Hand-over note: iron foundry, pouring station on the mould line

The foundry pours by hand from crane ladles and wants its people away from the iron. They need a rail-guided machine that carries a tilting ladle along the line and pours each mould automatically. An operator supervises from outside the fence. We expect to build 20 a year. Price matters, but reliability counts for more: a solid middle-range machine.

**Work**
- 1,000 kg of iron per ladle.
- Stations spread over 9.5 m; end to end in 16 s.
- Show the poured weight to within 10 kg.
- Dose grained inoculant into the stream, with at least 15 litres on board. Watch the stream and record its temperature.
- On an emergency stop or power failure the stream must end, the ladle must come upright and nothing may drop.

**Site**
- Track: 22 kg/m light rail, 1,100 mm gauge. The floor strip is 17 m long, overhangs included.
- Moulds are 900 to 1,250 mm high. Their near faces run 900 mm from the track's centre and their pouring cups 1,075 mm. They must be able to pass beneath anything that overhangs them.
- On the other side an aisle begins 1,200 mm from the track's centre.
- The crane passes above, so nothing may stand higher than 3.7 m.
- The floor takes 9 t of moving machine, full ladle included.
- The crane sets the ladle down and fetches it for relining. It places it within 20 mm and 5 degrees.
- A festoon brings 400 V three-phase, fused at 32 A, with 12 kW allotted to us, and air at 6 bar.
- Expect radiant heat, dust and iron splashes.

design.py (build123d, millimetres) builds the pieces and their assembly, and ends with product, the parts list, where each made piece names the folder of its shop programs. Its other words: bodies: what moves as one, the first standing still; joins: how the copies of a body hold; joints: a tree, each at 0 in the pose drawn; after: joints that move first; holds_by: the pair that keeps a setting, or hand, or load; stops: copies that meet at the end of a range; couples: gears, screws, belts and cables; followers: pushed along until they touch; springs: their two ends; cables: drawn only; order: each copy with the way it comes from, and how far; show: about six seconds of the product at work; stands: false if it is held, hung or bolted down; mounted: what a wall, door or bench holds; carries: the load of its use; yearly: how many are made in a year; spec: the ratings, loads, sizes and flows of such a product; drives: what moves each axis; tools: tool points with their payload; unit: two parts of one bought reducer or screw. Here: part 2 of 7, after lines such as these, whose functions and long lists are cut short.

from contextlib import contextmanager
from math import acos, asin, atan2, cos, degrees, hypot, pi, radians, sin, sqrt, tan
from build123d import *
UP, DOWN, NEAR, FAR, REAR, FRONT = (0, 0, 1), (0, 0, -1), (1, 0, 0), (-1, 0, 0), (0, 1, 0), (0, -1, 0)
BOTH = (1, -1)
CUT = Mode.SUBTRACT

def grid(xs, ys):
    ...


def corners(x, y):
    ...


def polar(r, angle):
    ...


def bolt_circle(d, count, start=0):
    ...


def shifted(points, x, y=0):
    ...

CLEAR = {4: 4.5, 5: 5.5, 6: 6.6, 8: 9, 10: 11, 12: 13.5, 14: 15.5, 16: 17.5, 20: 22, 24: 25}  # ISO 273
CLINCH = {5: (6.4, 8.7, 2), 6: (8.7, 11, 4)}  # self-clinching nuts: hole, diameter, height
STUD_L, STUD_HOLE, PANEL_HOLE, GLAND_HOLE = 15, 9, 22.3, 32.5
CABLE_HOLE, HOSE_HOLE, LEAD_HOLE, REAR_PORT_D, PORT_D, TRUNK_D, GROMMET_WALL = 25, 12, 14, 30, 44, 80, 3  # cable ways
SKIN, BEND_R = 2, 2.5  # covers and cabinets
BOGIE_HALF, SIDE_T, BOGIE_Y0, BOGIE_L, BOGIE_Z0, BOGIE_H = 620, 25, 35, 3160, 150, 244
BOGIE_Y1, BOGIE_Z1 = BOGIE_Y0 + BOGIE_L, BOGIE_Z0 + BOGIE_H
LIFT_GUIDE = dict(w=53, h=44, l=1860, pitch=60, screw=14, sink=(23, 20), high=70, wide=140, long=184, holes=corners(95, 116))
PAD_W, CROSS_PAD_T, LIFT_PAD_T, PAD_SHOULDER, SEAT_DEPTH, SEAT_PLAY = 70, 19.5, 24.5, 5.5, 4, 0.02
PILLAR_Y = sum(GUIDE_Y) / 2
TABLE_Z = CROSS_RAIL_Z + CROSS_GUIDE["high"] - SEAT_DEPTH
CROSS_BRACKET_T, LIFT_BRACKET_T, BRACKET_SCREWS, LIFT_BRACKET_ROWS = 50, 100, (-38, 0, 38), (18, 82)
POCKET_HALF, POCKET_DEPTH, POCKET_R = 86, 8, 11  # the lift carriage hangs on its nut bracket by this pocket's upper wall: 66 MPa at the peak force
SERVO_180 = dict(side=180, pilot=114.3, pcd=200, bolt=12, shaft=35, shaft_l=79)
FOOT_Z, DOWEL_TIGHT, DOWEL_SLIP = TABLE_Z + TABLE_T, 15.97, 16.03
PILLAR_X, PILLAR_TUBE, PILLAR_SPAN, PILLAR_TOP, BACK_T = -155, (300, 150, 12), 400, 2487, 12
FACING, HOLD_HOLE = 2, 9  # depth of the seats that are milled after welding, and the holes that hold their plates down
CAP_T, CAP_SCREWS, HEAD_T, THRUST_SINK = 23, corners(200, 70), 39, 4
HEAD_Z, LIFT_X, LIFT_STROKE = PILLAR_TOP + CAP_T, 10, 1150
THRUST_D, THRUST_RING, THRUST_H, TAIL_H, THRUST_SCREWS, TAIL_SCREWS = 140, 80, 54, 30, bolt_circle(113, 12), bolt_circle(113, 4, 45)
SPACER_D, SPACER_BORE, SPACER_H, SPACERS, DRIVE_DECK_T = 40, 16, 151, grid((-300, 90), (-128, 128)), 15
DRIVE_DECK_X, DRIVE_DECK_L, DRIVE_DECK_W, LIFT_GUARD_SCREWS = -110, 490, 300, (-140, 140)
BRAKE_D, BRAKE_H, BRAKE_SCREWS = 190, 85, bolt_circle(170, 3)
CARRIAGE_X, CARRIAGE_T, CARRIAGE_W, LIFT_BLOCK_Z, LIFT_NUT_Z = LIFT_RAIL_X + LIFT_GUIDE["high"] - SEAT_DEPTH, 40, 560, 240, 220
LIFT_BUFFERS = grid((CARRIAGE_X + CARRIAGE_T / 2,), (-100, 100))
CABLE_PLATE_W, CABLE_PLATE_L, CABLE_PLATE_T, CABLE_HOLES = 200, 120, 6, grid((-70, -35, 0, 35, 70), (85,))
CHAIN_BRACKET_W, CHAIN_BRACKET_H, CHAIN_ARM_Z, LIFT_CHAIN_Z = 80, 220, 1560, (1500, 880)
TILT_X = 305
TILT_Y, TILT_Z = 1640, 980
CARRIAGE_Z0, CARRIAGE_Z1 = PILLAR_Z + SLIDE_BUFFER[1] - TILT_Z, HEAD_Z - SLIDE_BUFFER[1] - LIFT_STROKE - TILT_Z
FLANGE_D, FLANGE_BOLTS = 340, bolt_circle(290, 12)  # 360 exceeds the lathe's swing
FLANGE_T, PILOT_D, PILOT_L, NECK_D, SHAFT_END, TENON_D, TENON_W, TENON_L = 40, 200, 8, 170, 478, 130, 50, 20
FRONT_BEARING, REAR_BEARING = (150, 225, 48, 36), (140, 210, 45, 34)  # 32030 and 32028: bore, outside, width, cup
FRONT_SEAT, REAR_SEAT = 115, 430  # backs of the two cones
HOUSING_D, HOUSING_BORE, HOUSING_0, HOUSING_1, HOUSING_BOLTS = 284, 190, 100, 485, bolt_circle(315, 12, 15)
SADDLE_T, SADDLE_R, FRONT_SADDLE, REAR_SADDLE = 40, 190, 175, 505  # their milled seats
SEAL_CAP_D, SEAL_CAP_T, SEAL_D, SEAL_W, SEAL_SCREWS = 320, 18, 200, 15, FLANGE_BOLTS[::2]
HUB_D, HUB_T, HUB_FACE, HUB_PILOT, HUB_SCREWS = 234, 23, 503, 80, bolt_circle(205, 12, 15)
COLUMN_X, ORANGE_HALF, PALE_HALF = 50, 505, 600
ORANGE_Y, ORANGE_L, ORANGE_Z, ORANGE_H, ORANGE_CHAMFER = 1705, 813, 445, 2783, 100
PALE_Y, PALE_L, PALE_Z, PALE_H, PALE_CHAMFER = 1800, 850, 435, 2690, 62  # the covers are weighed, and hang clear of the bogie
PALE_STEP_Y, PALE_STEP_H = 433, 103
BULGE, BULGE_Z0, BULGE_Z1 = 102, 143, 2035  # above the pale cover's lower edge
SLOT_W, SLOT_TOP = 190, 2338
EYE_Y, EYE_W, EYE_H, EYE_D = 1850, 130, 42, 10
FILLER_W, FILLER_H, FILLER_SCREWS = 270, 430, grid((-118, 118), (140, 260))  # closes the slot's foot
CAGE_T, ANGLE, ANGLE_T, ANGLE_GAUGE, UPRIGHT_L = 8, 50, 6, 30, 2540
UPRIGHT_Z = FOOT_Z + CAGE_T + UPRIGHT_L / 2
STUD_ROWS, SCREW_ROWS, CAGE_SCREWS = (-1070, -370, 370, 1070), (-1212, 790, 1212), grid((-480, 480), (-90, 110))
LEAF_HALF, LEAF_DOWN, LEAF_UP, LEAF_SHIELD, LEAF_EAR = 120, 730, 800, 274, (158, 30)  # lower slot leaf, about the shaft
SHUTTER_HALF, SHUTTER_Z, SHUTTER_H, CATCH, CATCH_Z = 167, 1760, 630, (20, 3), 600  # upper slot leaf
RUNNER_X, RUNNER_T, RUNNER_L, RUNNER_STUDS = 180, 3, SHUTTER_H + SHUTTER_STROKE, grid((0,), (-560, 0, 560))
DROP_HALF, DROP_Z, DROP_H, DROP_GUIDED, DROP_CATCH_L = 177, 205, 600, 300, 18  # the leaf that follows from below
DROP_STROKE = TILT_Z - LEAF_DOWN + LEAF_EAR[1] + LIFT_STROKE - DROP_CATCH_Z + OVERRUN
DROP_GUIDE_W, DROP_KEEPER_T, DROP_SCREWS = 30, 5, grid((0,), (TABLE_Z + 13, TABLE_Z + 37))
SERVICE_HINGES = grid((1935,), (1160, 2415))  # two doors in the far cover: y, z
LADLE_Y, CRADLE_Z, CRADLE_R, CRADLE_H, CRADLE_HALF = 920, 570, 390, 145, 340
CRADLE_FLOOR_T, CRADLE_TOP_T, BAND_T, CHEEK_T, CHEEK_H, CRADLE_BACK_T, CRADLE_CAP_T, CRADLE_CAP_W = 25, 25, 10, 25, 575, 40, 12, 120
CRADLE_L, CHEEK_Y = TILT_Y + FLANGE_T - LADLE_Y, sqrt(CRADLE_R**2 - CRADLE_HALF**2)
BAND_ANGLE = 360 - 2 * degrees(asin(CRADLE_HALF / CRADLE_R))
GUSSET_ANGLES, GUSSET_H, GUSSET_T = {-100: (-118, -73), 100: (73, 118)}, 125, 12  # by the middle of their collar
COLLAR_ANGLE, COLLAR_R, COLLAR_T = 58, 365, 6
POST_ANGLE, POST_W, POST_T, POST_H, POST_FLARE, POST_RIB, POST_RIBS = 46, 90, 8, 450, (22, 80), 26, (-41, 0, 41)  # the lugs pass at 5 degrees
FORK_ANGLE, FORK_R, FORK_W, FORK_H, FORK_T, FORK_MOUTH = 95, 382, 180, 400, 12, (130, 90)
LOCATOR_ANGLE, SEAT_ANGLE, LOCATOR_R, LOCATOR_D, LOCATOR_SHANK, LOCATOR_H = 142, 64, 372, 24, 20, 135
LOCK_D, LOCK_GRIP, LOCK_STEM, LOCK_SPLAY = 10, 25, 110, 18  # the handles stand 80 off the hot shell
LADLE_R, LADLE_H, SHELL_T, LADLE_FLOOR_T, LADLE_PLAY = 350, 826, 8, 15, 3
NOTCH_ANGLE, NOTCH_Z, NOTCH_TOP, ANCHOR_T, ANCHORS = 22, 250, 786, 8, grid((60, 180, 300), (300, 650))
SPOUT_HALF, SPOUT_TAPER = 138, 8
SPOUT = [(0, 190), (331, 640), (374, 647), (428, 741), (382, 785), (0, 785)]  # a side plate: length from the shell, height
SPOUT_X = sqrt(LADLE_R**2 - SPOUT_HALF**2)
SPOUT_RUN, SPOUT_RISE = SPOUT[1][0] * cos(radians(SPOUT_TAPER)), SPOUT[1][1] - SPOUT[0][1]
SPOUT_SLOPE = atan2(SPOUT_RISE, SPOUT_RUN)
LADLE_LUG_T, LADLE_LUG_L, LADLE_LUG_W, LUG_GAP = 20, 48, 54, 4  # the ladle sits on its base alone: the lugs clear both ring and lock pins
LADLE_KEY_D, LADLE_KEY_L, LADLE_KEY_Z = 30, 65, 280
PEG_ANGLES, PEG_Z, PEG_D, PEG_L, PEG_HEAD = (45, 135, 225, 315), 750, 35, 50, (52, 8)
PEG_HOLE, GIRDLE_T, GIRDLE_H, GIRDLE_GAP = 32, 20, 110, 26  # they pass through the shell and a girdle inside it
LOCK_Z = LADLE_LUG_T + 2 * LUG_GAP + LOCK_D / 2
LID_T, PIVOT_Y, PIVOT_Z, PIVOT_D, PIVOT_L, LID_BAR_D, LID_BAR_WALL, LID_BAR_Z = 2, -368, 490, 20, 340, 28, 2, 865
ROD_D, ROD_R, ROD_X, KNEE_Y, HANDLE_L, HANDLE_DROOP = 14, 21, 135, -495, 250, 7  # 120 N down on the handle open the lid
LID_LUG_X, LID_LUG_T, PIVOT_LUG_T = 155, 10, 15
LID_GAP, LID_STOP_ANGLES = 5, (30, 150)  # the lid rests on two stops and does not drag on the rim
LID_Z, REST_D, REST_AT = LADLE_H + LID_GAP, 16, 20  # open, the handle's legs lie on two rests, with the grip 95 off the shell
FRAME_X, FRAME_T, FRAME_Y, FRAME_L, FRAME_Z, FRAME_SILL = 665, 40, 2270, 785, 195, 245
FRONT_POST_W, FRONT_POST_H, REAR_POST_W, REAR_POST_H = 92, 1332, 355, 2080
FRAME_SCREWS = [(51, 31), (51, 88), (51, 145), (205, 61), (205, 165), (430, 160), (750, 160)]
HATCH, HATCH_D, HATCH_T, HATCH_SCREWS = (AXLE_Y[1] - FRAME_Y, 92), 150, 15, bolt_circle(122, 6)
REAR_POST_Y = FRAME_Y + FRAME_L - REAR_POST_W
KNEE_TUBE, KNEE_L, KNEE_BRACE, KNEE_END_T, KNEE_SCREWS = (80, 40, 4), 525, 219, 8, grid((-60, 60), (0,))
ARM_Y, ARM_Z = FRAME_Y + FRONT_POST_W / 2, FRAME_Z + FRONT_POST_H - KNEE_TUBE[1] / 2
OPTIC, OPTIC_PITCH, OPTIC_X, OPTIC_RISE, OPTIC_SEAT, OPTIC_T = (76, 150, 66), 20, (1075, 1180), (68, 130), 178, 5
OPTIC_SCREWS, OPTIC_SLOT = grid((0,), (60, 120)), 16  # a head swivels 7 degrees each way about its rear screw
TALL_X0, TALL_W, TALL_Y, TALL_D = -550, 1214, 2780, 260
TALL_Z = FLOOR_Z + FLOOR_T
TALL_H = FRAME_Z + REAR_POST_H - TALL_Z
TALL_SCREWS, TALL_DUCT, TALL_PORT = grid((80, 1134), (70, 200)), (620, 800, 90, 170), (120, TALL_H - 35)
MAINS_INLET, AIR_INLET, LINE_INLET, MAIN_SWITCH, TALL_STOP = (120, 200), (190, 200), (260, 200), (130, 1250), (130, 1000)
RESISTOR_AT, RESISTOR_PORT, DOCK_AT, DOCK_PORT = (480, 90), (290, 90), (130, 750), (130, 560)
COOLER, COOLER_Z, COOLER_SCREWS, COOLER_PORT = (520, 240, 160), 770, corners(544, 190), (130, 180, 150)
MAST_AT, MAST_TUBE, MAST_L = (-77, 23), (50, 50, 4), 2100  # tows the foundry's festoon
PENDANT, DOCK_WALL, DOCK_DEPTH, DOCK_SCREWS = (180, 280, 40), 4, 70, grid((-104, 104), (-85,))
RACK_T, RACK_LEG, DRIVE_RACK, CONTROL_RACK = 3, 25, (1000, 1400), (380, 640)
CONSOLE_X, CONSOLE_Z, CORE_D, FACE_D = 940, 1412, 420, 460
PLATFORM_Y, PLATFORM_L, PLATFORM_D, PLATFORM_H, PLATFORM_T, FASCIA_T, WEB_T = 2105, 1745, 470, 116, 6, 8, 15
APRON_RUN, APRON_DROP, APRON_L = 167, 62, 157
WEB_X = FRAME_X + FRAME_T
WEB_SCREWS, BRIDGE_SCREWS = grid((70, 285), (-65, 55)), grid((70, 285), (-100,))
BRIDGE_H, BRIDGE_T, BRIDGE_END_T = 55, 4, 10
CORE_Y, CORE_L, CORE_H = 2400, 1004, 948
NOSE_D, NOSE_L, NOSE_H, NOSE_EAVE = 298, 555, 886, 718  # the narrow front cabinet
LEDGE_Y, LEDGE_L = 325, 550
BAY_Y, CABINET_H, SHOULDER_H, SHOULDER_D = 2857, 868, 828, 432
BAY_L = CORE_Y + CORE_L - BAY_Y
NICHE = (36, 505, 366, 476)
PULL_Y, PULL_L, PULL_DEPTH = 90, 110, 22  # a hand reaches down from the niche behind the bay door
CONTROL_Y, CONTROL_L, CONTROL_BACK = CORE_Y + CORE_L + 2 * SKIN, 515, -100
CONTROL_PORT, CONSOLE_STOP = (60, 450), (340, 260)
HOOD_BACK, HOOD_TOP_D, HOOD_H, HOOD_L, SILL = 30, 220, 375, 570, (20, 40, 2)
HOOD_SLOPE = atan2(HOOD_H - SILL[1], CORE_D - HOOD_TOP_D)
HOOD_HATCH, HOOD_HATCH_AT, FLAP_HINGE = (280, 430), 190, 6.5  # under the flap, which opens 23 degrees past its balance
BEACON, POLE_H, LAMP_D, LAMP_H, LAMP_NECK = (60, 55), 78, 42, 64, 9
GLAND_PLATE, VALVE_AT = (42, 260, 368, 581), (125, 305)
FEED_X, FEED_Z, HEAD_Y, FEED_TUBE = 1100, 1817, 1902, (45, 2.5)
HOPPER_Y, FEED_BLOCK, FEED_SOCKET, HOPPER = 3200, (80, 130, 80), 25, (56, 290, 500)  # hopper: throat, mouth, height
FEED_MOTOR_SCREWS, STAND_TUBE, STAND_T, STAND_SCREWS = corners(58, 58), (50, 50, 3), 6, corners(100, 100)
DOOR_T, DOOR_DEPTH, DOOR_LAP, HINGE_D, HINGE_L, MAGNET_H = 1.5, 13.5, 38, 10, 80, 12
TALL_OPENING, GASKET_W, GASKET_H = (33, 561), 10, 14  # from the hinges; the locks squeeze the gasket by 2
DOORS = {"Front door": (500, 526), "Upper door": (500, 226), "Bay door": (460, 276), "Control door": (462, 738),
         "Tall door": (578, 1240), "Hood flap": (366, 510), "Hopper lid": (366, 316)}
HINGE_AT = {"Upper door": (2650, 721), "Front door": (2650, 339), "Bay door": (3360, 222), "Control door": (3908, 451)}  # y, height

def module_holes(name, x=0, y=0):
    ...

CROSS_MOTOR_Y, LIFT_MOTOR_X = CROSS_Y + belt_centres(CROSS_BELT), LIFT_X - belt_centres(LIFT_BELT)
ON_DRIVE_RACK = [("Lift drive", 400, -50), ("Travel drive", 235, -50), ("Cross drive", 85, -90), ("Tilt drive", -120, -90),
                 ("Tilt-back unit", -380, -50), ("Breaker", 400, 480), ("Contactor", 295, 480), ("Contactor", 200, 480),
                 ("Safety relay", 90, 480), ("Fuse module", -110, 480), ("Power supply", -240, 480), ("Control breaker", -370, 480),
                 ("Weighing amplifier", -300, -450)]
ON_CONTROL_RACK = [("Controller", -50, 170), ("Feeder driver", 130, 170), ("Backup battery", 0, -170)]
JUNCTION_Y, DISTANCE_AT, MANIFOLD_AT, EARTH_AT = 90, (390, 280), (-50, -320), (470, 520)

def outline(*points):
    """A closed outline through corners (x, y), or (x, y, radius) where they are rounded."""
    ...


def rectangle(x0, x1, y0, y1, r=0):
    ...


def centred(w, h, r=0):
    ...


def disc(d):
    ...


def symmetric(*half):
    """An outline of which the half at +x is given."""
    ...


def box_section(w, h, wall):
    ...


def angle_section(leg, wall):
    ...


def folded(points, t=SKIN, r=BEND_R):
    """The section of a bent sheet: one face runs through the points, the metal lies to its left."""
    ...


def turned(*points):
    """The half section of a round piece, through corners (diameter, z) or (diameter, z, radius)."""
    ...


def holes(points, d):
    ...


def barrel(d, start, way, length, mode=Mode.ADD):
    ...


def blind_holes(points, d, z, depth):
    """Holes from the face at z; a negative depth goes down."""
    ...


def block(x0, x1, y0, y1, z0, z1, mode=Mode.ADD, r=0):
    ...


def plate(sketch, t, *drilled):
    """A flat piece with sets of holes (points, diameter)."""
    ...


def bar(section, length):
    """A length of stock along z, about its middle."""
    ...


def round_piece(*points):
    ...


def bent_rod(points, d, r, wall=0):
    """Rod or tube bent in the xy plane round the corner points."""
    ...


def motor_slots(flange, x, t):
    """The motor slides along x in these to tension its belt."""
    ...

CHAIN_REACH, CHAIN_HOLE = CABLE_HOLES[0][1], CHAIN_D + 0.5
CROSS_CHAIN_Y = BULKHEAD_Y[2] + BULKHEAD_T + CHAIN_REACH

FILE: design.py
def make_chain_bracket():
    half, t = CHAIN_BRACKET_W / 2, CABLE_PLATE_T
    with BuildPart() as bracket:
        extrude(Plane.YZ * folded([(half, t), (-CHAIN_REACH, t), (-CHAIN_REACH, t - CHAIN_BRACKET_H)], t, 2.5 * t), half, NEAR, both=True)
        holes([(0, 0)], CHAIN_HOLE)
    return bracket.part


def make_chain_arm():
    root = PILLAR_Y + (PILLAR_SPAN + PILLAR_TUBE[1]) / 2 - CROSS_CHAIN_Y
    return plate(symmetric((CHAIN_BRACKET_W / 2 + 10, root), (CHAIN_BRACKET_W / 2, CHAIN_BRACKET_W / 2, 10)), CABLE_PLATE_T, ([(0, 0)], CHAIN_HOLE))


HEAD_DOWELS, THRUST_SEAT = grid((PILLAR_X - LIFT_X,), (-PILLAR_SPAN / 2, PILLAR_SPAN / 2)), THRUST_D + 0.12
HEAD_SCREWS = [p for middle in HEAD_DOWELS for p in shifted(CAP_SCREWS, *middle)]


def make_head_plate():
    with BuildPart() as head:
        extrude(rectangle(-360, 150, -290, 290, 20), HEAD_T, UP)
        with Locations((0, 0, HEAD_T)):
            CounterBoreHole(THRUST_RING / 2 + 2, THRUST_SEAT / 2, THRUST_SINK)
        holes(HEAD_SCREWS, CLEAR[16])
        holes(HEAD_DOWELS, DOWEL_SLIP)
        holes(THRUST_SCREWS + shifted(LIFT_BUFFERS, -LIFT_X), 10)
        holes(SPACERS, 12)
    return head.part


def make_spacer():
    return plate(disc(SPACER_D), SPACER_H, ([(0, 0)], SPACER_BORE))


def make_drive_deck():
    with BuildPart() as deck:
        extrude(Pos(DRIVE_DECK_X, 0) * centred(DRIVE_DECK_L, DRIVE_DECK_W, 8), DRIVE_DECK_T, UP)
        motor_slots(SERVO_180, LIFT_MOTOR_X - LIFT_X, DRIVE_DECK_T)
        holes([(0, 0)], 70)
        holes(BRAKE_SCREWS, 8)
        holes(SPACERS, CLEAR[12])
        for x, side in grid(LIFT_GUARD_SCREWS, BOTH):
            barrel(6, (DRIVE_DECK_X + x, side * DRIVE_DECK_W / 2, DRIVE_DECK_T / 2), (0, -side, 0), 14, CUT)
    return deck.part


def make_lift_guard():
    """One of two halves that hang from the drive deck."""
    end, side = DRIVE_DECK_L / 2 + 1, DRIVE_DECK_W / 2
    with BuildPart() as guard:
        extrude(folded([(-end, 1), (-end, side), (end, side), (end, 1)]), DRIVE_DECK_T + SPACER_H - 3, DOWN)
        for x in LIFT_GUARD_SCREWS:
            barrel(CLEAR[6], (x, side, -DRIVE_DECK_T / 2), REAR, SKIN, CUT)
    return guard.part


LIFT_BLOCKS = corners(PILLAR_SPAN, 2 * LIFT_BLOCK_Z)
CARRIAGE_BLOCK_SCREWS = [(y + v, z + u) for y, z in LIFT_BLOCKS for u, v in LIFT_GUIDE["holes"]]
CARRIAGE_BRACKET_SCREWS = shifted(grid(BRACKET_SCREWS, LIFT_BRACKET_ROWS), 0, LIFT_NUT_Z)
CARRIAGE_SEAT = PILLAR_SPAN / 2 - LIFT_GUIDE["wide"] / 2 - SEAT_PLAY
POCKET = (-POCKET_HALF, POCKET_HALF, LIFT_NUT_Z - 2, LIFT_NUT_Z + LIFT_BRACKET_T)
CARRIAGE_HOLDS = corners(80, 340)


def make_lift_carriage():
    with BuildPart() as carriage:
        extrude(rectangle(-CARRIAGE_W / 2, CARRIAGE_W / 2, CARRIAGE_Z0, CARRIAGE_Z1, 15), CARRIAGE_T, UP)
        for side in BOTH:  # seats of the guide blocks
            block(*sorted((side * CARRIAGE_SEAT, side * CARRIAGE_W)), CARRIAGE_Z0, CARRIAGE_Z1, 0, SEAT_DEPTH, CUT)
        block(*POCKET, 0, POCKET_DEPTH, CUT, POCKET_R)
        extrude(Pos(MANIFOLD_AT[0], CARRIAGE_Z0) * centred(60, 50, 12), CARRIAGE_T, UP, mode=CUT)  # lets the grease lines through
        holes(CARRIAGE_BLOCK_SCREWS, CLEAR[14])
        holes(CARRIAGE_BRACKET_SCREWS, CLEAR[16])
        holes(CARRIAGE_HOLDS, HOLD_HOLE)
        blind_holes(module_holes("Grease manifold", *MANIFOLD_AT), 5, CARRIAGE_T, -12)
    return carriage.part


SADDLE_SEAT, SADDLE_HOLDS = FLANGE_D + 4, [(x, side * y) for side in BOTH for x, y in ((-110, 195), (140, 135))]


def saddle(bolt_hole):
    root = CARRIAGE_X + CARRIAGE_T - TILT_X
    shape = outline((root, -250), (root + 45, -250), (SADDLE_R, -170, 80), (SADDLE_R, 170, 80), (root + 45, 250), (root, 250))
    with BuildPart() as piece:
        extrude(shape, SADDLE_T, UP)
        with Locations((0, 0, SADDLE_T)):
            CounterBoreHole(HOUSING_D / 2, SADDLE_SEAT / 2, FACING)
        holes(SADDLE_HOLDS, HOLD_HOLE)
        holes(HOUSING_BOLTS, bolt_hole)
    return piece.part


def make_front_saddle():
    return saddle(CLEAR[12])


def make_rear_saddle():
    return saddle(12)


# Tilt spindle: the front cone sits on n6 and the rear one slides on g6, cup seats are P7, spigots H8/f7

FRONT_FIT, REAR_FIT, CUP_GRIP, SPIGOT_PLAY = FRONT_BEARING[0] + 0.04, REAR_BEARING[0] - 0.03, 0.06, 0.12
TILT_SHAFT = [(0, -PILOT_L), (PILOT_D - 2, -PILOT_L), (PILOT_D - SPIGOT_PLAY, 1 - PILOT_L), (PILOT_D - SPIGOT_PLAY, 0), (FLANGE_D - 2, 0), (FLANGE_D, 1),
              (FLANGE_D, FLANGE_T - 1), (FLANGE_D - 2, FLANGE_T), (NECK_D, FLANGE_T, 6), (NECK_D, FRONT_SEAT - 4), (NECK_D - 3, FRONT_SEAT),
              (FRONT_FIT, FRONT_SEAT, 2), (FRONT_FIT, FRONT_SEAT + 50), (FRONT_FIT - 4, FRONT_SEAT + 56), (FRONT_FIT - 4, REAR_SEAT - 56),
              (REAR_FIT, REAR_SEAT - 50), (REAR_FIT, REAR_SEAT + 24), (REAR_FIT - 4, REAR_SEAT + 26), (TENON_D, REAR_SEAT + 26, 1),
              (TENON_D, SHAFT_END - 1), (TENON_D - 2, SHAFT_END), (0, SHAFT_END)]


def make_tilt_shaft():
    with BuildPart() as shaft:
        revolve(turned(*TILT_SHAFT), Axis.Z)
        blind_holes(FLANGE_BOLTS, 20, 0, FLANGE_T)
        for side in BOTH:  # the tenon that the drive hub turns
            block(-TENON_D, TENON_D, *sorted((side * TENON_W / 2, side * TENON_D)), SHAFT_END - TENON_L, SHAFT_END, CUT)
    return shaft.part


FRONT_CUP, REAR_CUP = FRONT_SEAT + FRONT_BEARING[2], REAR_SEAT - REAR_BEARING[2]
HOUSING = [(FRONT_BEARING[1] + 2, HOUSING_0), (FLANGE_D - 2, HOUSING_0), (FLANGE_D, HOUSING_0 + 1), (FLANGE_D, FRONT_SADDLE - 1),
           (FLANGE_D - 2, FRONT_SADDLE), (HOUSING_D - 3, FRONT_SADDLE), (HOUSING_D - 3, FRONT_SADDLE + 4), (HOUSING_D - SPIGOT_PLAY, FRONT_SADDLE + 4),
           (HOUSING_D - SPIGOT_PLAY, HOUSING_1 - 2), (HOUSING_D - 2, HOUSING_1), (HUB_D + 6, HOUSING_1), (HUB_D + 6, REAR_SEAT - 5),
           (REAR_BEARING[1] + 2, REAR_SEAT - 5), (REAR_BEARING[1] - CUP_GRIP, REAR_SEAT - 6), (REAR_BEARING[1] - CUP_GRIP, REAR_CUP, 1), (HOUSING_BORE, REAR_CUP),
           (HOUSING_BORE, FRONT_CUP), (FRONT_BEARING[1] - CUP_GRIP, FRONT_CUP, 1), (FRONT_BEARING[1] - CUP_GRIP, HOUSING_0 + 1)]
GREASE_PORT = 300


def make_tilt_housing():
    with BuildPart() as housing:
        revolve(turned(*HOUSING), Axis.Z)
        blind_holes(SEAL_SCREWS, 8, HOUSING_0, 18)
        blind_holes(HOUSING_BOLTS, 12, FRONT_SADDLE, -27)
        barrel(8, (0, 0, GREASE_PORT), FAR, HOUSING_D, CUT)
    return housing.part


SEAL_CAP = [(SEAL_D + 1, 0), (SEAL_CAP_D - 2, 0), (SEAL_CAP_D, 1), (SEAL_CAP_D, SEAL_CAP_T), (FRONT_BEARING[1] - 0.2, SEAL_CAP_T),
            (FRONT_BEARING[1] - 0.2, SEAL_CAP_T + 5), (FRONT_BEARING[1] - 2.2, SEAL_CAP_T + 6), (NECK_D + 10, SEAL_CAP_T + 6),
            (NECK_D + 10, SEAL_W + 1), (SEAL_D, SEAL_W + 1), (SEAL_D, 1)]


def make_seal_cap():
    with BuildPart() as cap:
        revolve(turned(*SEAL_CAP), Axis.Z)
        holes(SEAL_SCREWS, CLEAR[8])
    return cap.part


HUB_END = -HUB_T - TENON_L
DRIVE_HUB = [(0, HUB_END), (168, HUB_END), (170, HUB_END + 1), (170, -HUB_T, 2), (HUB_D - 2, -HUB_T), (HUB_D, 1 - HUB_T), (HUB_D, -1), (HUB_D - 2, 0),
             (HUB_PILOT - 0.04, 0), (HUB_PILOT - 0.04, 4), (HUB_PILOT - 2, 5), (0, 5)]
HUB_SLOT_W, HUB_SLOT_DEPTH, HUB_LEAD_IN = TENON_W + 0.26, TENON_L - 1, 1  # the three spigots let slot and tenon lie 0.105 apart


def make_drive_hub():
    with BuildPart() as hub:
        revolve(turned(*DRIVE_HUB), Axis.Z)
        slot = symmetric((HUB_SLOT_W / 2 + HUB_LEAD_IN, HUB_END), (HUB_SLOT_W / 2, HUB_END + HUB_LEAD_IN), (HUB_SLOT_W / 2, HUB_END + HUB_SLOT_DEPTH))
        extrude(Plane.YZ * slot, HUB_D, NEAR, both=True, mode=CUT)
        holes(HUB_SCREWS, CLEAR[12])
    return hub.part


# Cradle

def make_cradle_floor():
    with BuildPart() as floor:
        with BuildSketch():
            Circle(CRADLE_R)
            Rectangle(2 * CRADLE_HALF, CRADLE_L, align=(Align.CENTER, Align.MIN))
        extrude(amount=CRADLE_FLOOR_T)
        holes([(0, 0)], 400)  # lets spilt iron and sand fall through
    return floor.part


def make_cradle_band():
    high = CRADLE_H - CRADLE_FLOOR_T - CRADLE_TOP_T
    with BuildPart() as band:
        revolve(Plane.XZ * rectangle(CRADLE_R - BAND_T, CRADLE_R, 0, high), Axis.Z, BAND_ANGLE)
    return band.part


def make_cradle_top():
    inner = CRADLE_HALF - CHEEK_T
    with BuildPart() as top:
        with BuildSketch():
            Circle(CRADLE_R)
            with Locations((0, CHEEK_Y)):
                Rectangle(2 * CRADLE_R, CRADLE_R, align=(Align.CENTER, Align.MIN), mode=CUT)
            Rectangle(2 * inner, CRADLE_L - FLANGE_T - CRADLE_BACK_T, align=(Align.CENTER, Align.MIN))
            Circle(LADLE_R + LADLE_PLAY, mode=CUT)
        extrude(amount=CRADLE_TOP_T)
        holes([polar(LOCATOR_R, side * LOCATOR_ANGLE) for side in BOTH], LOCATOR_SHANK)
    return top.part


def make_cradle_cheek():
    length, low = CRADLE_L - CHEEK_Y, CRADLE_H - CRADLE_FLOOR_T
    return plate(outline((0, 0), (length, 0), (length, CHEEK_H), (length - 135, CHEEK_H), (222, low, 50), (0, low)), CHEEK_T)


CRADLE_BACK = (CHEEK_T - CRADLE_HALF, CRADLE_HALF - CHEEK_T, CRADLE_Z + CRADLE_FLOOR_T - TILT_Z, CRADLE_Z + CRADLE_FLOOR_T + CHEEK_H - CRADLE_CAP_T - TILT_Z)


def make_cradle_back():
    with BuildPart() as back:
        extrude(rectangle(*CRADLE_BACK), CRADLE_BACK_T, UP)
        holes([(0, 0)], PILOT_D)
        chamfer(back.edges().filter_by(GeomType.CIRCLE).sort_by(Axis.Z)[0], 1)
        holes(FLANGE_BOLTS, CLEAR[20])
    return back.part


def make_cradle_cap():
    return plate(rectangle(*CRADLE_BACK[:2], -CRADLE_CAP_W, 0), CRADLE_CAP_T)


def make_cradle_collar():
    with BuildPart() as collar:
        revolve(Plane.XZ * rectangle(COLLAR_R, COLLAR_R + COLLAR_T, 0, GUSSET_H), Axis.Z, COLLAR_ANGLE)
    return collar.part


def make_cradle_gusset():
    return plate(outline((0, 0), (CRADLE_R - COLLAR_R - COLLAR_T - 1, 0), (5, GUSSET_H), (0, GUSSET_H)), GUSSET_T)


def make_cradle_wedge():
    """Stands inside a collar and leads the ladle's foot into the ring."""
    back, nose = sqrt(COLLAR_R**2 - (GUSSET_T / 2) ** 2), LADLE_R + LADLE_PLAY
    return plate(outline((nose, 0), (back, 0), (back, GUSSET_H), (back - 1, GUSSET_H), (nose, GUSSET_H - 50)), GUSSET_T)


def make_cradle_fork():
    """Takes the ladle's key before the lugs reach the locators."""
    slot, foot = LADLE_KEY_D / 2 + LADLE_PLAY, CRADLE_FLOOR_T + LADLE_KEY_Z - CRADLE_H - LADLE_KEY_D
    return plate(symmetric((FORK_W / 2, 0), (FORK_W / 2, FORK_H, 8), (FORK_MOUTH[0] / 2, FORK_H), (slot, FORK_H - FORK_MOUTH[1], 30), (slot, foot, 10)), FORK_T)


def make_guide_post():
    with BuildPart() as post:
        extrude(folded([(POST_FLARE[0], POST_H + POST_FLARE[1]), (0, POST_H), (0, 0)], POST_T, 2.5 * POST_T), POST_W / 2, UP, both=True)
    return post.part


def make_guide_rib():
    knee = POST_H - POST_T * tan(atan2(*POST_FLARE) / 2)
    top = (POST_FLARE[0] * 0.95, knee + POST_FLARE[1] * 0.95)
    return plate(outline((0, 0), (POST_RIB, 0), (POST_RIB, knee), (top[0] + 10, top[1]), top, (0, knee, 2.5 * POST_T)), POST_T)


LOCK_HOLE = LOCK_D + 0.3
LOCATOR = [(0, 1 - CRADLE_TOP_T), (LOCATOR_SHANK - 2.1, 1 - CRADLE_TOP_T), (LOCATOR_SHANK - 0.1, 2 - CRADLE_TOP_T), (LOCATOR_SHANK - 0.1, 0), (LOCATOR_D, 0),
           (LOCATOR_D, 60), (8, LOCATOR_H), (0, LOCATOR_H)]


def make_locator():
    with BuildPart() as pin:
        revolve(turned(*LOCATOR), Axis.Z)
        barrel(LOCK_HOLE, (0, -LOCATOR_D, LOCK_Z), REAR, 2 * LOCATOR_D, CUT)
    return pin.part


# Ladle

def peg_holes(z):
    for angle in PEG_ANGLES:
        barrel(PEG_HOLE, (0, 0, z), (*polar(1, angle), 0), 2 * LADLE_R, CUT)


def make_ladle_shell():
    with BuildPart() as shell:
        revolve(Plane.XZ * rectangle(LADLE_R - SHELL_T, LADLE_R, 0, LADLE_H), Axis.Z)
        notch = outline((0, 0), polar(2 * LADLE_R, -NOTCH_ANGLE), polar(2 * LADLE_R, NOTCH_ANGLE))
        extrude(Plane.XY.offset(NOTCH_Z) * notch, NOTCH_TOP - NOTCH_Z, UP, mode=CUT)
        peg_holes(PEG_Z)
    return shell.part


def girdle_section(z):
    return Rot(0, 0, GIRDLE_GAP) * Plane.XZ.location * Pos(LADLE_R - SHELL_T - GIRDLE_T / 2, z) * centred(GIRDLE_T, GIRDLE_H)


def make_ladle_girdle():
    with BuildPart() as girdle:
        revolve(girdle_section(GIRDLE_H / 2), Axis.Z, 360 - 2 * GIRDLE_GAP)
        peg_holes(GIRDLE_H / 2)
    return girdle.part


def make_ladle_key():
    return bar(disc(LADLE_KEY_D), LADLE_KEY_L)


def make_ladle_floor():
    return plate(disc(2 * (LADLE_R - SHELL_T) - 0.2), LADLE_FLOOR_T, (bolt_circle(300, 6), 15))  # vents for drying the lining


def make_spout_cheek():
    return plate(outline(*SPOUT), SHELL_T)


def make_spout_floor():
    length, tip = hypot(SPOUT_RUN, SPOUT_RISE), SPOUT_HALF - SPOUT_RUN * tan(radians(SPOUT_TAPER))
    stations = [(SPOUT_HALF - 1) * k / 4 for k in range(-4, 5)]
    seam = [((sqrt(LADLE_R**2 - y**2) - SPOUT_X) / cos(SPOUT_SLOPE) + SHELL_T * tan(SPOUT_SLOPE), y) for y in stations]
    with BuildPart() as floor:
        with BuildSketch():
            with BuildLine():
                for k in range(0, len(seam) - 1, 2):  # where it meets the shell
                    ThreePointArc(*seam[k:k + 3])
                Polyline(seam[-1], (length, tip), (length, -tip), seam[0])
            make_face()
        extrude(amount=SHELL_T, dir=UP)
    return floor.part


def make_ladle_lug():
    shape = outline((0, -LADLE_LUG_W / 2), (LADLE_LUG_L, -LADLE_LUG_W / 2, 6), (LADLE_LUG_L, LADLE_LUG_W / 2, 6), (0, LADLE_LUG_W / 2))
    return plate(shape, LADLE_LUG_T, ([(LOCATOR_R - LADLE_R, 0)], LOCATOR_D + 2 * LADLE_PLAY))


PEG_ROOT, PEG_NECK = -SHELL_T - GIRDLE_T, PEG_L - PEG_HEAD[1]
LADLE_PEG = [(0, PEG_ROOT), (PEG_HOLE - 2.1, PEG_ROOT), (PEG_HOLE - 0.1, PEG_ROOT + 1), (PEG_HOLE - 0.1, 0), (PEG_D, 0), (PEG_D, PEG_NECK, 2),
             (PEG_HEAD[0], PEG_NECK), (PEG_HEAD[0], PEG_L - 2), (PEG_HEAD[0] - 4, PEG_L), (0, PEG_L)]


def make_ladle_peg():
    return round_piece(*LADLE_PEG)


PIVOT_LUG_X, PIVOT_LUG_W, PIVOT_LUG_END = ROD_X + (ROD_D + PIVOT_LUG_T) / 2 + 0.5, 70, 26
PIVOT_LUG_MITRE = asin(PIVOT_LUG_X / LADLE_R)
PIVOT_LUG_ROOT = -PIVOT_Y - LADLE_R * cos(PIVOT_LUG_MITRE)


def make_pivot_lug():
    """Flat bar along z, mitred to lie on the shell."""
    half, slant = PIVOT_LUG_T / 2, PIVOT_LUG_T / 2 * tan(PIVOT_LUG_MITRE)
    with BuildPart() as lug:
        section = outline((-half, -PIVOT_LUG_END), (half, -PIVOT_LUG_END), (half, PIVOT_LUG_ROOT + slant), (-half, PIVOT_LUG_ROOT - slant))
        extrude(Plane.XZ * section, PIVOT_LUG_W / 2, REAR, both=True)
        barrel(PIVOT_D + 0.5, (-half, 0, 0), NEAR, PIVOT_LUG_T, CUT)
    return lug.part


def make_lid():
    return plate(disc(2 * LADLE_R), LID_T)


def make_lid_stop():
    """Its step bears on the rim, and its nose keeps the lid from sliding off in the pour."""
    nose = LADLE_R - SHELL_T - LADLE_PLAY
    return plate(outline((nose - 16, -12), (nose - 3, -12), (nose, 0), (LADLE_R - 1, 0), (LADLE_R - 1, LID_GAP), (nose - 16, LID_GAP)), SHELL_T)


def make_lid_rest():
    return bar(disc(REST_D), ROD_D)


def make_lid_lug():
    return plate(symmetric((28, LID_Z + LID_T - LID_BAR_Z), (28, 26, 8)), LID_LUG_T, ([(0, 0)], LID_BAR_D + 0.2))


def make_lid_bar():
    return plate(disc(LID_BAR_D), PIVOT_L, ([(0, 0)], LID_BAR_D - 2 * LID_BAR_WALL))


def make_pivot_bar():
    return bar(disc(PIVOT_D), PIVOT_L)


LID_KNEE = (KNEE_Y - PIVOT_Y, LID_BAR_Z - PIVOT_Z)
LID_ARM = [polar(PIVOT_D / 2, degrees(atan2(LID_KNEE[1], LID_KNEE[0]))), LID_KNEE, (-PIVOT_Y - LID_BAR_D / 2, LID_KNEE[1])]
LID_HANDLE = [(ROD_X, -PIVOT_D / 2), (ROD_X, -HANDLE_L), (-ROD_X, -HANDLE_L), (-ROD_X, -PIVOT_D / 2)]


def make_lid_bar_cap():
    return plate(disc(LID_BAR_D), LID_T)


def make_lid_arm():
    return bent_rod(LID_ARM, ROD_D, ROD_R)


def make_lid_handle():
    return bent_rod(LID_HANDLE, ROD_D, ROD_R)


# Column covers: upright corners are longer than the press brake and are welded

def make_cage_plate():
    front, step, rear = ORANGE_Y + SKIN + 1 - PILLAR_Y, PALE_Y + SKIN + 1 - PILLAR_Y, PALE_Y + PALE_L - SKIN - 1 - PILLAR_Y
    narrow, wide, inner = ORANGE_HALF - SKIN - 1, PALE_HALF - SKIN - 1, ORANGE_HALF - SKIN - ANGLE
    shape = symmetric((inner, rear - 58, 15), (inner, front), (narrow, front), (narrow, step), (wide, step), (wide, rear))
    return plate(shape, CAGE_T, (CAGE_SCREWS, CLEAR[10]))


def make_upright():
    with BuildPart() as upright:
        extrude(angle_section(ANGLE, ANGLE_T), UPRIGHT_L / 2, UP, both=True)
        for z in STUD_ROWS:
            barrel(STUD_HOLE, (ANGLE_GAUGE, 0, z), REAR, ANGLE_T, CUT)
        for z in {side * z for side in BOTH for z in SCREW_ROWS}:
            barrel(6, (0, ANGLE_GAUGE, z), NEAR, ANGLE_T, CUT)
    return upright.part


def make_stud_strip():
    """Stiffens a cover from behind and carries its studs."""
    return plate(centred(30, 2 * STUD_ROWS[-1] + 100), SKIN, (grid((0,), STUD_ROWS), 6))


CAP_EDGE = PALE_Z + PALE_H - ORANGE_Z


def make_front_cover():
    slot_x, slot_z = TILT_X - COLUMN_X, SLOT_TOP - SLOT_W / 2 - ORANGE_Z
    section = folded([(ORANGE_L, CAP_EDGE), (ORANGE_L, ORANGE_H), (ORANGE_CHAMFER, ORANGE_H), (0, ORANGE_H - ORANGE_CHAMFER), (0, 0)])
    with BuildPart() as cover:
        extrude(Plane.YZ * section, ORANGE_HALF - SKIN, NEAR, both=True)
        with BuildSketch(Plane.XZ):
            with Locations((slot_x, 0)):
                SlotCenterToCenter(2 * slot_z, SLOT_W, rotation=90)
            with Locations(*shifted(FILLER_SCREWS, slot_x)):
                Circle(CLINCH[6][0] / 2)
        extrude(amount=-SKIN, mode=CUT)
    return cover.part


def make_front_cheek():
    depth, r = PALE_Y - ORANGE_Y + SKIN, BEND_R + SKIN
    return plate(outline((0, 0), (depth, 0), (depth, CAP_EDGE - PALE_CHAMFER), (depth + PALE_CHAMFER, CAP_EDGE), (ORANGE_L, CAP_EDGE),
                         (ORANGE_L, ORANGE_H, r), (ORANGE_CHAMFER, ORANGE_H, r), (0, ORANGE_H - ORANGE_CHAMFER, r)), SKIN)


EYE_HALF = [(EYE_W / 2 + 35, EYE_D / 2), (EYE_W / 2, EYE_D / 2), (EYE_W / 2 - EYE_H + EYE_D / 2, EYE_H)]
COVER_EYE = [(-x, y) for x, y in EYE_HALF] + EYE_HALF[::-1]


def make_cover_eye():
    return bent_rod(COVER_EYE, EYE_D, ROD_R)


def make_slot_filler():
    return plate(rectangle(-FILLER_W / 2, FILLER_W / 2, 0, FILLER_H, 4), SKIN, (FILLER_SCREWS, CLEAR[6]))


def make_lower_leaf():
    with BuildPart() as leaf:
        extrude(rectangle(-LEAF_DOWN, LEAF_UP, -LEAF_HALF, LEAF_HALF, 5), SKIN, UP)
        block(-LEAF_DOWN, LEAF_EAR[1] - LEAF_DOWN, -LEAF_EAR[0], LEAF_EAR[0], 0, SKIN, r=2)  # ears that pick up the drop leaf
        extrude(centred(SEAL_CAP_D, LEAF_SHIELD, 10), SKIN, UP)  # shields the shaft seal from the ladle's heat
        holes([(0, 0)], NECK_D + 4)
        holes(SEAL_SCREWS, CLEAR[8])
    return leaf.part


def make_upper_leaf():
    return plate(rectangle(-SHUTTER_HALF, SHUTTER_HALF, 0, SHUTTER_H, 2), SKIN)


def make_leaf_catch():
    return bar(angle_section(*CATCH), 200)


def make_leaf_runner():
    edge, end = SHUTTER_HALF + 0.3 - RUNNER_X, RUNNER_L / 2
    shape = outline((14, -end - 15), (14, end + 15), (-30, end + 15), (-30, end), (edge, end), (edge, -end), (-30, -end), (-30, -end - 15))
    return plate(shape, RUNNER_T, (RUNNER_STUDS, 6))


def make_leaf_keeper():
    return plate(rectangle(-30, 14, -RUNNER_L / 2, RUNNER_L / 2, 3), SKIN, (RUNNER_STUDS, STUD_HOLE))


DROP_RUN = (DROP_Z + DROP_H - DROP_GUIDED, DROP_Z + DROP_H + DROP_STROKE)
DROP_GUIDE = (-DROP_GUIDE_W / 2, DROP_GUIDE_W / 2, TABLE_Z, DROP_RUN[1] + 15, 3)


def make_drop_leaf():
    step = DROP_H - DROP_GUIDED
    return plate(symmetric((LEAF_HALF, 0, 5), (LEAF_HALF, step, 5), (DROP_HALF, step, 2), (DROP_HALF, DROP_H, 2)), SKIN)


def make_drop_catch():
    return bar(angle_section(*CATCH), DROP_CATCH_L)


def make_drop_runner():
    with BuildPart() as runner:
        extrude(rectangle(*DROP_GUIDE), RUNNER_T, UP)
        block(-DROP_GUIDE_W, DROP_HALF + 0.3 - RUNNER_X, *DROP_RUN, 0, RUNNER_T, CUT)
        holes(DROP_SCREWS, CLEAR[6])
    return runner.part


def make_drop_keeper():
    return plate(rectangle(*DROP_GUIDE), DROP_KEEPER_T, (DROP_SCREWS, CLEAR[6]))


def tall_opening():
    half = DOORS["Tall door"][1] / 2 - DOOR_LAP
    return rectangle(*TALL_OPENING, -half, half, 10)


def pale_outline():
    r = BEND_R + SKIN
    return outline((0, 0), (PALE_STEP_Y, 0), (PALE_STEP_Y + 130, PALE_STEP_H), (PALE_L, PALE_STEP_H), (PALE_L, PALE_H),
                   (PALE_CHAMFER, PALE_H, r), (0, PALE_H - PALE_CHAMFER, r))


def make_side_cover():
    return plate(pale_outline(), SKIN)


def make_service_cover():
    """The far side. Its doors open on grease pump, switches, chains and tilt drive, and on belt and brakes."""
    with BuildPart() as cover:
        extrude(pale_outline(), SKIN, UP)
        for y, z in SERVICE_HINGES:
            extrude(Pos(y - PALE_Y, z - PALE_Z) * tall_opening(), SKIN, UP, mode=CUT)
    return cover.part


ROOF_Y = ORANGE_Y + ORANGE_L - PALE_Y
RETURN_W = PALE_HALF - SKIN - ORANGE_HALF - 0.5


def make_side_return():
    with BuildPart() as strip:
        section = folded([(ROOF_Y, PALE_H), (PALE_CHAMFER, PALE_H), (0, PALE_H - PALE_CHAMFER), (0, 0)])
        extrude(Plane.YZ * section, RETURN_W / 2, NEAR, both=True)
    return strip.part

BULGE_LINE = [(0, BULGE_Z0), (BULGE, BULGE_Z0), (BULGE, BULGE_Z1 - BULGE), (0, BULGE_Z1)]
REAR_SCREWS = grid([side * (PALE_HALF - 2 * SKIN - ANGLE_GAUGE) for side in BOTH], [UPRIGHT_Z + z - PALE_Z for z in SCREW_ROWS])


def make_rear_cover():
    with BuildPart() as cover:
        section = folded([(0, PALE_STEP_H), *BULGE_LINE, (0, PALE_H), (ROOF_Y + 1 - PALE_L, PALE_H)])
        extrude(Plane.YZ * section, PALE_HALF - SKIN, NEAR, both=True)
        for x, z in REAR_SCREWS:
            barrel(7, (x, 0, z), FRONT, SKIN, CUT)
    return cover.part


def make_bulge_cheek():
    low, foot, shoulder, top = BULGE_LINE
    return plate(outline(low, (*foot, BEND_R + SKIN), (*shoulder, BEND_R + SKIN), top), SKIN)


# Side frame and knee arm

PLATFORM_Z = CONSOLE_Z - PLATFORM_T - PLATFORM_H
PORT_Y, PORT_Z = TALL_Y + TALL_PORT[0], TALL_Z + TALL_PORT[1]


def make_side_frame():
    shape = outline((0, 0), (FRAME_L, 0), (FRAME_L, FRAME_SILL), (FRAME_L - REAR_POST_W, FRAME_SILL), (294, FRAME_SILL + 20), (216, FRAME_SILL + 20),
                    (200, FRAME_SILL - 8), (FRONT_POST_W, FRAME_SILL - 8, 8), (FRONT_POST_W, FRONT_POST_H), (0, FRONT_POST_H))
    with BuildPart() as frame:
        extrude(shape, FRAME_T, UP)
        holes([HATCH], 96)  # reaches the wheel's locking screws
        holes(FRAME_SCREWS, 16)
        blind_holes(shifted(HATCH_SCREWS, *HATCH), 6, FRAME_T, -14)
    return frame.part


def make_rear_post():
    port, notch = PORT_Y - REAR_POST_Y, REAR_POST_H - 62  # the cables cross here
    shape = outline((0, FRAME_SILL), (REAR_POST_W, FRAME_SILL), (REAR_POST_W, REAR_POST_H), (port + 30, REAR_POST_H), (port + 30, notch, 20),
                    (port - 30, notch, 20), (port - 30, REAR_POST_H), (0, REAR_POST_H))
    return plate(shape, FRAME_T, (shifted(WEB_SCREWS, 0, PLATFORM_Z - FRAME_Z), 16), (shifted(BRIDGE_SCREWS, 0, REAR_POST_H), 12))


def make_frame_spacer():
    return plate(rectangle(0, FRAME_L, 0, BOGIE_Z1 - FRAME_Z), FRAME_X - BOGIE_HALF - SIDE_T, ([HATCH], 96), (FRAME_SCREWS, CLEAR[16]))


AXLE_HATCH = [(0, 0), (HATCH_D, 0), (HATCH_D, HATCH_T - 1), (HATCH_D - 2, HATCH_T), (92, HATCH_T, 1), (92, HATCH_T + 9), (88, HATCH_T + 11), (0, HATCH_T + 11)]


def make_axle_hatch():
    with BuildPart() as hatch:
        revolve(turned(*AXLE_HATCH), Axis.Z)
        holes(HATCH_SCREWS, CLEAR[6])
    return hatch.part


def make_knee_arm():
    return bar(box_section(*KNEE_TUBE), KNEE_L)


def make_knee_brace():
    half, high = KNEE_BRACE / sqrt(2), KNEE_TUBE[1]
    with BuildPart() as brace:
        extrude(box_section(*KNEE_TUBE), half + high, UP, both=True)
        mitres = outline((-high, -half - high), (high, high - half), (high, half - high), (-high, half + high))
        extrude(Plane.YZ * mitres, KNEE_TUBE[0], NEAR, both=True, mode=Mode.INTERSECT)
    return brace.part


def make_knee_end():
    return plate(centred(150, 60, 5), KNEE_END_T, (KNEE_SCREWS, 8), ([(0, 0)], 12))


def optic_bracket(rise):
    pitch = radians(OPTIC_PITCH)
    with BuildPart() as bracket:
        section = folded([(40, 0), (OPTIC_SEAT, 0), (OPTIC_SEAT - rise * sin(pitch), -rise * cos(pitch))][::-1], OPTIC_T, 2 * OPTIC_T)
        extrude(Plane.YZ * section, 25, NEAR, both=True)
        blind_holes(OPTIC_SCREWS[1:], CLEAR[6], 0, -OPTIC_T)
        with BuildSketch(), Locations(OPTIC_SCREWS[0]):
            SlotCenterToCenter(OPTIC_SLOT, CLEAR[6] + 0.4)
        extrude(amount=-OPTIC_T, mode=CUT)
    return bracket.part


def make_camera_bracket():
    return optic_bracket(OPTIC_RISE[0])


def make_pyrometer_bracket():
    return optic_bracket(OPTIC_RISE[1])



def make_tall_base():
    with BuildPart() as base:
        extrude(Plane.XZ * folded([(SKIN, 0), (TALL_W, 0), (TALL_W, TALL_H - SKIN)]), TALL_D, REAR)
        block(*TALL_DUCT, 0, SKIN, CUT, 15)
        holes(TALL_SCREWS, CLEAR[10])
        barrel(PORT_D, (TALL_W, *TALL_PORT), FAR, SKIN, CUT)
    return base.part


def make_tall_roof():
    with BuildPart() as roof:
        extrude(Plane.XZ * folded([(TALL_W, TALL_H), (0, TALL_H), (0, 0)]), TALL_D, REAR)
        holes([MAINS_INLET, LINE_INLET], GLAND_HOLE)
        holes([AIR_INLET], HOSE_HOLE)
        holes([RESISTOR_PORT], LEAD_HOLE)
        holes(shifted([point[::-1] for point in module_holes("Brake resistor")], *RESISTOR_AT), CLINCH[5][0])
        for places, d in (([MAIN_SWITCH, TALL_STOP], PANEL_HOLE), ([DOCK_PORT], LEAD_HOLE), (shifted(DOCK_SCREWS, *DOCK_AT), CLINCH[5][0])):
            for place in places:
                barrel(d, (0, *place), NEAR, SKIN, CUT)
    return roof.part


def make_tall_wall():
    return plate(centred(TALL_W, TALL_H, BEND_R + SKIN), SKIN)


TALL_HINGE_X = DOORS["Tall door"][0] + HINGE_D / 2 + 2


def make_tall_frame():
    with BuildPart() as frame:
        extrude(centred(TALL_W, TALL_H, BEND_R + SKIN), SKIN, UP)
        for side, turn in zip(BOTH, (180, 0)):
            extrude(Pos(side * TALL_HINGE_X, 0) * Rot(0, 0, turn) * tall_opening(), SKIN, UP, mode=CUT)
            extrude(Pos(side * COOLER_PORT[0], COOLER_Z) * centred(*COOLER_PORT[1:], 10), SKIN, UP, mode=CUT)
        holes(shifted(COOLER_SCREWS, 0, COOLER_Z), CLINCH[6][0])
    return frame.part


def make_tow_mast():
    return bar(box_section(*MAST_TUBE), MAST_L)


def make_tow_arm():
    """The festoon's leading trolley is shackled to the eye beside the mast, and its three lines are gripped above their inlets."""
    (x, y), (end, row) = MAST_AT, LINE_INLET
    shape = outline((x - 85, y - 35, 15), (x + 60, y - 35, 15), (end + 35, row - 35, 15), (end + 35, row + 35, 15), (MAINS_INLET[0] - 35, row + 35, 15), (x - 85, y + 35, 15))
    return plate(shape, CABLE_PLATE_T, ([MAINS_INLET, AIR_INLET, LINE_INLET], CABLE_HOLE), ([(x - 55, y)], 20), ([MAST_AT], 10))


def rack_holes(modules):
    return [point for module in modules for point in module_holes(*module)]


def rack(size, modules, earth=None):
    wide, high = size
    with BuildPart() as piece:
        section = folded([(high / 2, -RACK_LEG), (high / 2, 0), (-high / 2, 0), (-high / 2, -RACK_LEG)], RACK_T, RACK_T)
        extrude(Plane.YZ * section, wide / 2, NEAR, both=True)
        holes(rack_holes(modules), CLINCH[5][0])
        if earth:
            holes([earth], CLINCH[6][0])
    return piece.part


def make_drive_rack():
    return rack(DRIVE_RACK, ON_DRIVE_RACK, EARTH_AT)


def make_control_rack():
    return rack(CONTROL_RACK, ON_CONTROL_RACK)


# Platform

def make_platform_top():
    step, end, back = REAR_POST_Y - PLATFORM_Y, CONTROL_Y + CONTROL_L + SKIN - PLATFORM_Y, WEB_X + 1 - CONSOLE_X
    shape = outline((0, 0), (PLATFORM_D, 0), (PLATFORM_D, end), (back, end), (back, step), (0, step))
    return plate(shape, PLATFORM_T, (shifted(STAND_SCREWS, FEED_X - CONSOLE_X, HOPPER_Y - PLATFORM_Y), 6))


def make_platform_fascia():
    return plate(rectangle(0, PLATFORM_L, 0, PLATFORM_H), FASCIA_T)


def make_platform_front():
    end = PLATFORM_D - FASCIA_T
    return plate(outline((-APRON_RUN, 0), (end, 0), (end, PLATFORM_H), (0, PLATFORM_H), (-APRON_RUN, PLATFORM_H - APRON_DROP)), FASCIA_T)


def make_platform_apron():
    return plate(rectangle(-hypot(APRON_RUN, APRON_DROP), 0, 0, APRON_L), PLATFORM_T)


def make_platform_rib():
    return plate(rectangle(0, CONSOLE_X + PLATFORM_D - FASCIA_T - WEB_X - WEB_T, 0, PLATFORM_H), FASCIA_T)


def make_platform_web():
    end = PLATFORM_Y + PLATFORM_L - REAR_POST_Y
    shape = outline((0, -100), (REAR_POST_W, -100), (REAR_POST_W, 0, 10), (end, 0), (end, PLATFORM_H), (0, PLATFORM_H))
    return plate(shape, WEB_T, (WEB_SCREWS, CLEAR[16]))


def make_bridge():
    with BuildPart() as bridge:
        section = folded([(REAR_POST_W, -BRIDGE_H), (REAR_POST_W, 0), (0, 0), (0, -BRIDGE_H)], BRIDGE_T, BRIDGE_T + 1)
        extrude(Plane.YZ * section, CONSOLE_X - WEB_X - BRIDGE_END_T, NEAR)
    return bridge.part


def make_bridge_end():
    port = (PORT_Y - REAR_POST_Y, PORT_Z - FRAME_Z - REAR_POST_H)
    return plate(rectangle(0, REAR_POST_W, -130, 0, 5), BRIDGE_END_T, (BRIDGE_SCREWS, CLEAR[12]), ([port], PORT_D))


# Console

def door_opening(name, y0):
    """The opening behind a door of the console, in a wall that starts at y0."""
    (wide, high), (y, z) = DOORS[name], HINGE_AT[name]
    return Pos(y - y0 - HINGE_D / 2 - wide / 2, z) * centred(wide - 2 * DOOR_LAP, high - 2 * DOOR_LAP, 10)


def make_core_shell():
    mouth = HOPPER[1] + 10
    with BuildPart() as shell:
        extrude(Plane.XZ * folded([(CORE_D, 0), (CORE_D, CORE_H), (0, CORE_H)]), CORE_L, REAR)
        extrude(Plane.YZ.offset(CORE_D) * door_opening("Bay door", CORE_Y), SKIN, FAR, mode=CUT)
        extrude(Pos(FEED_X - CONSOLE_X, HOPPER_Y - CORE_Y, CORE_H) * centred(mouth, mouth, 3), SKIN, DOWN, mode=CUT)
        block(80, 300, 100, 450, CORE_H - SKIN, CORE_H, CUT, 20)  # cable way into the hood
    return shell.part


def make_core_back():
    return plate(rectangle(0, CORE_L, 0, CORE_H - SKIN), SKIN, ([(PORT_Y - CORE_Y, PORT_Z - CONSOLE_Z)], PORT_D))


FEED_PORT, OPTIC_PORT = (FEED_X - CONSOLE_X, FEED_Z - CONSOLE_Z), (225, 215)


def make_core_front():
    return plate(rectangle(0, CORE_D, 0, CORE_H + SILL[1]), SKIN, ([FEED_PORT], FEED_TUBE[0] + 5), ([OPTIC_PORT], PORT_D),
                 (module_holes("Air valve", *VALVE_AT), CLINCH[5][0]))


def make_core_rear():
    return plate(outline((0, 0), (CORE_D, 0), (CORE_D, CORE_H, BEND_R + SKIN), (0, CORE_H)), SKIN, ([CONTROL_PORT], TRUNK_D))


def make_gland_plate():
    return plate(rectangle(*GLAND_PLATE, 10), 3, ([FEED_PORT], FEED_TUBE[0] + 0.5))


def make_nose_end():
    return plate(outline((NOSE_D, 0), (FACE_D - SKIN, 0), (FACE_D - SKIN, NOSE_H), (NOSE_D, NOSE_EAVE, BEND_R + SKIN)), SKIN)


def make_nose_back():
    with BuildPart() as back:
        section = folded([(FACE_D - SKIN - 1.5, NOSE_H - 1.6), (NOSE_D, NOSE_EAVE), (NOSE_D, 0)])
        extrude(Plane.XZ * section, CORE_Y - PLATFORM_Y - 2 * SKIN, REAR)
        for y, z in shifted(KNEE_SCREWS, ARM_Y - PLATFORM_Y - SKIN, ARM_Z - CONSOLE_Z):
            barrel(CLEAR[8], (NOSE_D, y, z), NEAR, SKIN, CUT)
    return back.part


def make_nose_frame():
    with BuildPart() as frame:
        extrude(rectangle(0, NOSE_L, 0, NOSE_H), SKIN, UP)
        for name in ("Front door", "Upper door"):
            extrude(door_opening(name, PLATFORM_Y), SKIN, UP, mode=CUT)
    return frame.part


def make_nose_cheek():
    return plate(rectangle(CORE_D, FACE_D - SKIN, 0, NOSE_H), SKIN)


LEDGE_RUN, LEDGE_RISE = FACE_D - SKIN - CORE_D, CORE_H - 5 - NOSE_H


def make_ledge():
    wide = hypot(LEDGE_RUN, LEDGE_RISE)
    return plate(outline((0, 0), (NOSE_L, 0), (LEDGE_Y + LEDGE_L, wide - 6), (LEDGE_Y + LEDGE_L, wide), (LEDGE_Y, wide), (0, 6)), SKIN)


def shoulder_line(back):
    return [(FACE_D, 0), (FACE_D, SHOULDER_H), (SHOULDER_D, CABINET_H), (back, CABINET_H)]


def shoulder_wall(back):
    foot, low, high, end = shoulder_line(back)
    return outline((back, 0), foot, (*low, BEND_R + SKIN), (*high, BEND_R + SKIN), end)


def make_bay_front():
    with BuildPart() as front:
        extrude(Plane.XZ * folded(shoulder_line(CORE_D)), BAY_L, REAR)
        pull = rectangle(PULL_Y, PULL_Y + PULL_L, HINGE_AT["Bay door"][1], NICHE[3])
        for opening in (door_opening("Bay door", BAY_Y), rectangle(*NICHE, 3), pull):
            extrude(Plane.YZ.offset(FACE_D) * opening, SKIN, FAR, mode=CUT)
    return front.part


def make_bay_cheek():
    return plate(shoulder_wall(CORE_D), SKIN)


def make_niche():
    low, high = NICHE[2] - SKIN, NICHE[3] + SKIN
    with BuildPart() as niche:
        extrude(Plane.XZ * folded([(FACE_D - SKIN, high), (CORE_D, high), (CORE_D, low), (FACE_D - SKIN, low)]), BAY_L - 10, REAR)
        block(FACE_D - SKIN - PULL_DEPTH, FACE_D + 5, PULL_Y - 5, PULL_Y + PULL_L - 5, low, NICHE[2], CUT, 5)
    return niche.part


def make_control_shell():
    with BuildPart() as shell:
        extrude(Plane.XZ * folded(shoulder_line(CONTROL_BACK)), CONTROL_L, REAR)
        extrude(Plane.YZ.offset(FACE_D) * door_opening("Control door", CONTROL_Y), SKIN, FAR, mode=CUT)
    return shell.part


def make_control_back():
    return plate(rectangle(0, CONTROL_L, 0, CABINET_H - SKIN), SKIN)


def make_control_wall():
    return plate(shoulder_wall(CONTROL_BACK), SKIN, ([CONTROL_PORT], TRUNK_D))


def make_control_end():
    return plate(shoulder_wall(CONTROL_BACK), SKIN, ([CONSOLE_STOP], PANEL_HOLE))


HOOD_LINE = [(CORE_D - 3, SILL[1] + SKIN * cos(HOOD_SLOPE)), (HOOD_TOP_D - 3, HOOD_H + SKIN * cos(HOOD_SLOPE)), (HOOD_BACK, HOOD_H + SKIN * cos(HOOD_SLOPE)), (HOOD_BACK, 0)]
HOOD_FACE = Plane((HOOD_LINE[1][0], HOOD_L / 2, HOOD_LINE[1][1]), (cos(HOOD_SLOPE), 0, -sin(HOOD_SLOPE)), (sin(HOOD_SLOPE), 0, cos(HOOD_SLOPE)))


def make_hood():
    with BuildPart() as hood:
        extrude(Plane.XZ * folded(HOOD_LINE), HOOD_L, REAR)
        with BuildSketch(HOOD_FACE), Locations((HOOD_HATCH_AT, 0)):
            RectangleRounded(*HOOD_HATCH, 10)
        extrude(amount=-SKIN, mode=CUT)
        holes([BEACON], PANEL_HOLE)
    return hood.part


def make_hood_end():
    eave, ridge, back, foot = HOOD_LINE
    return plate(outline(foot, (CORE_D, 0), (CORE_D, SILL[1] - 4), eave, (*ridge, BEND_R + SKIN), (*back, BEND_R + SKIN)), SKIN)


def make_hood_sill():
    return bar(box_section(*SILL), HOOD_L)
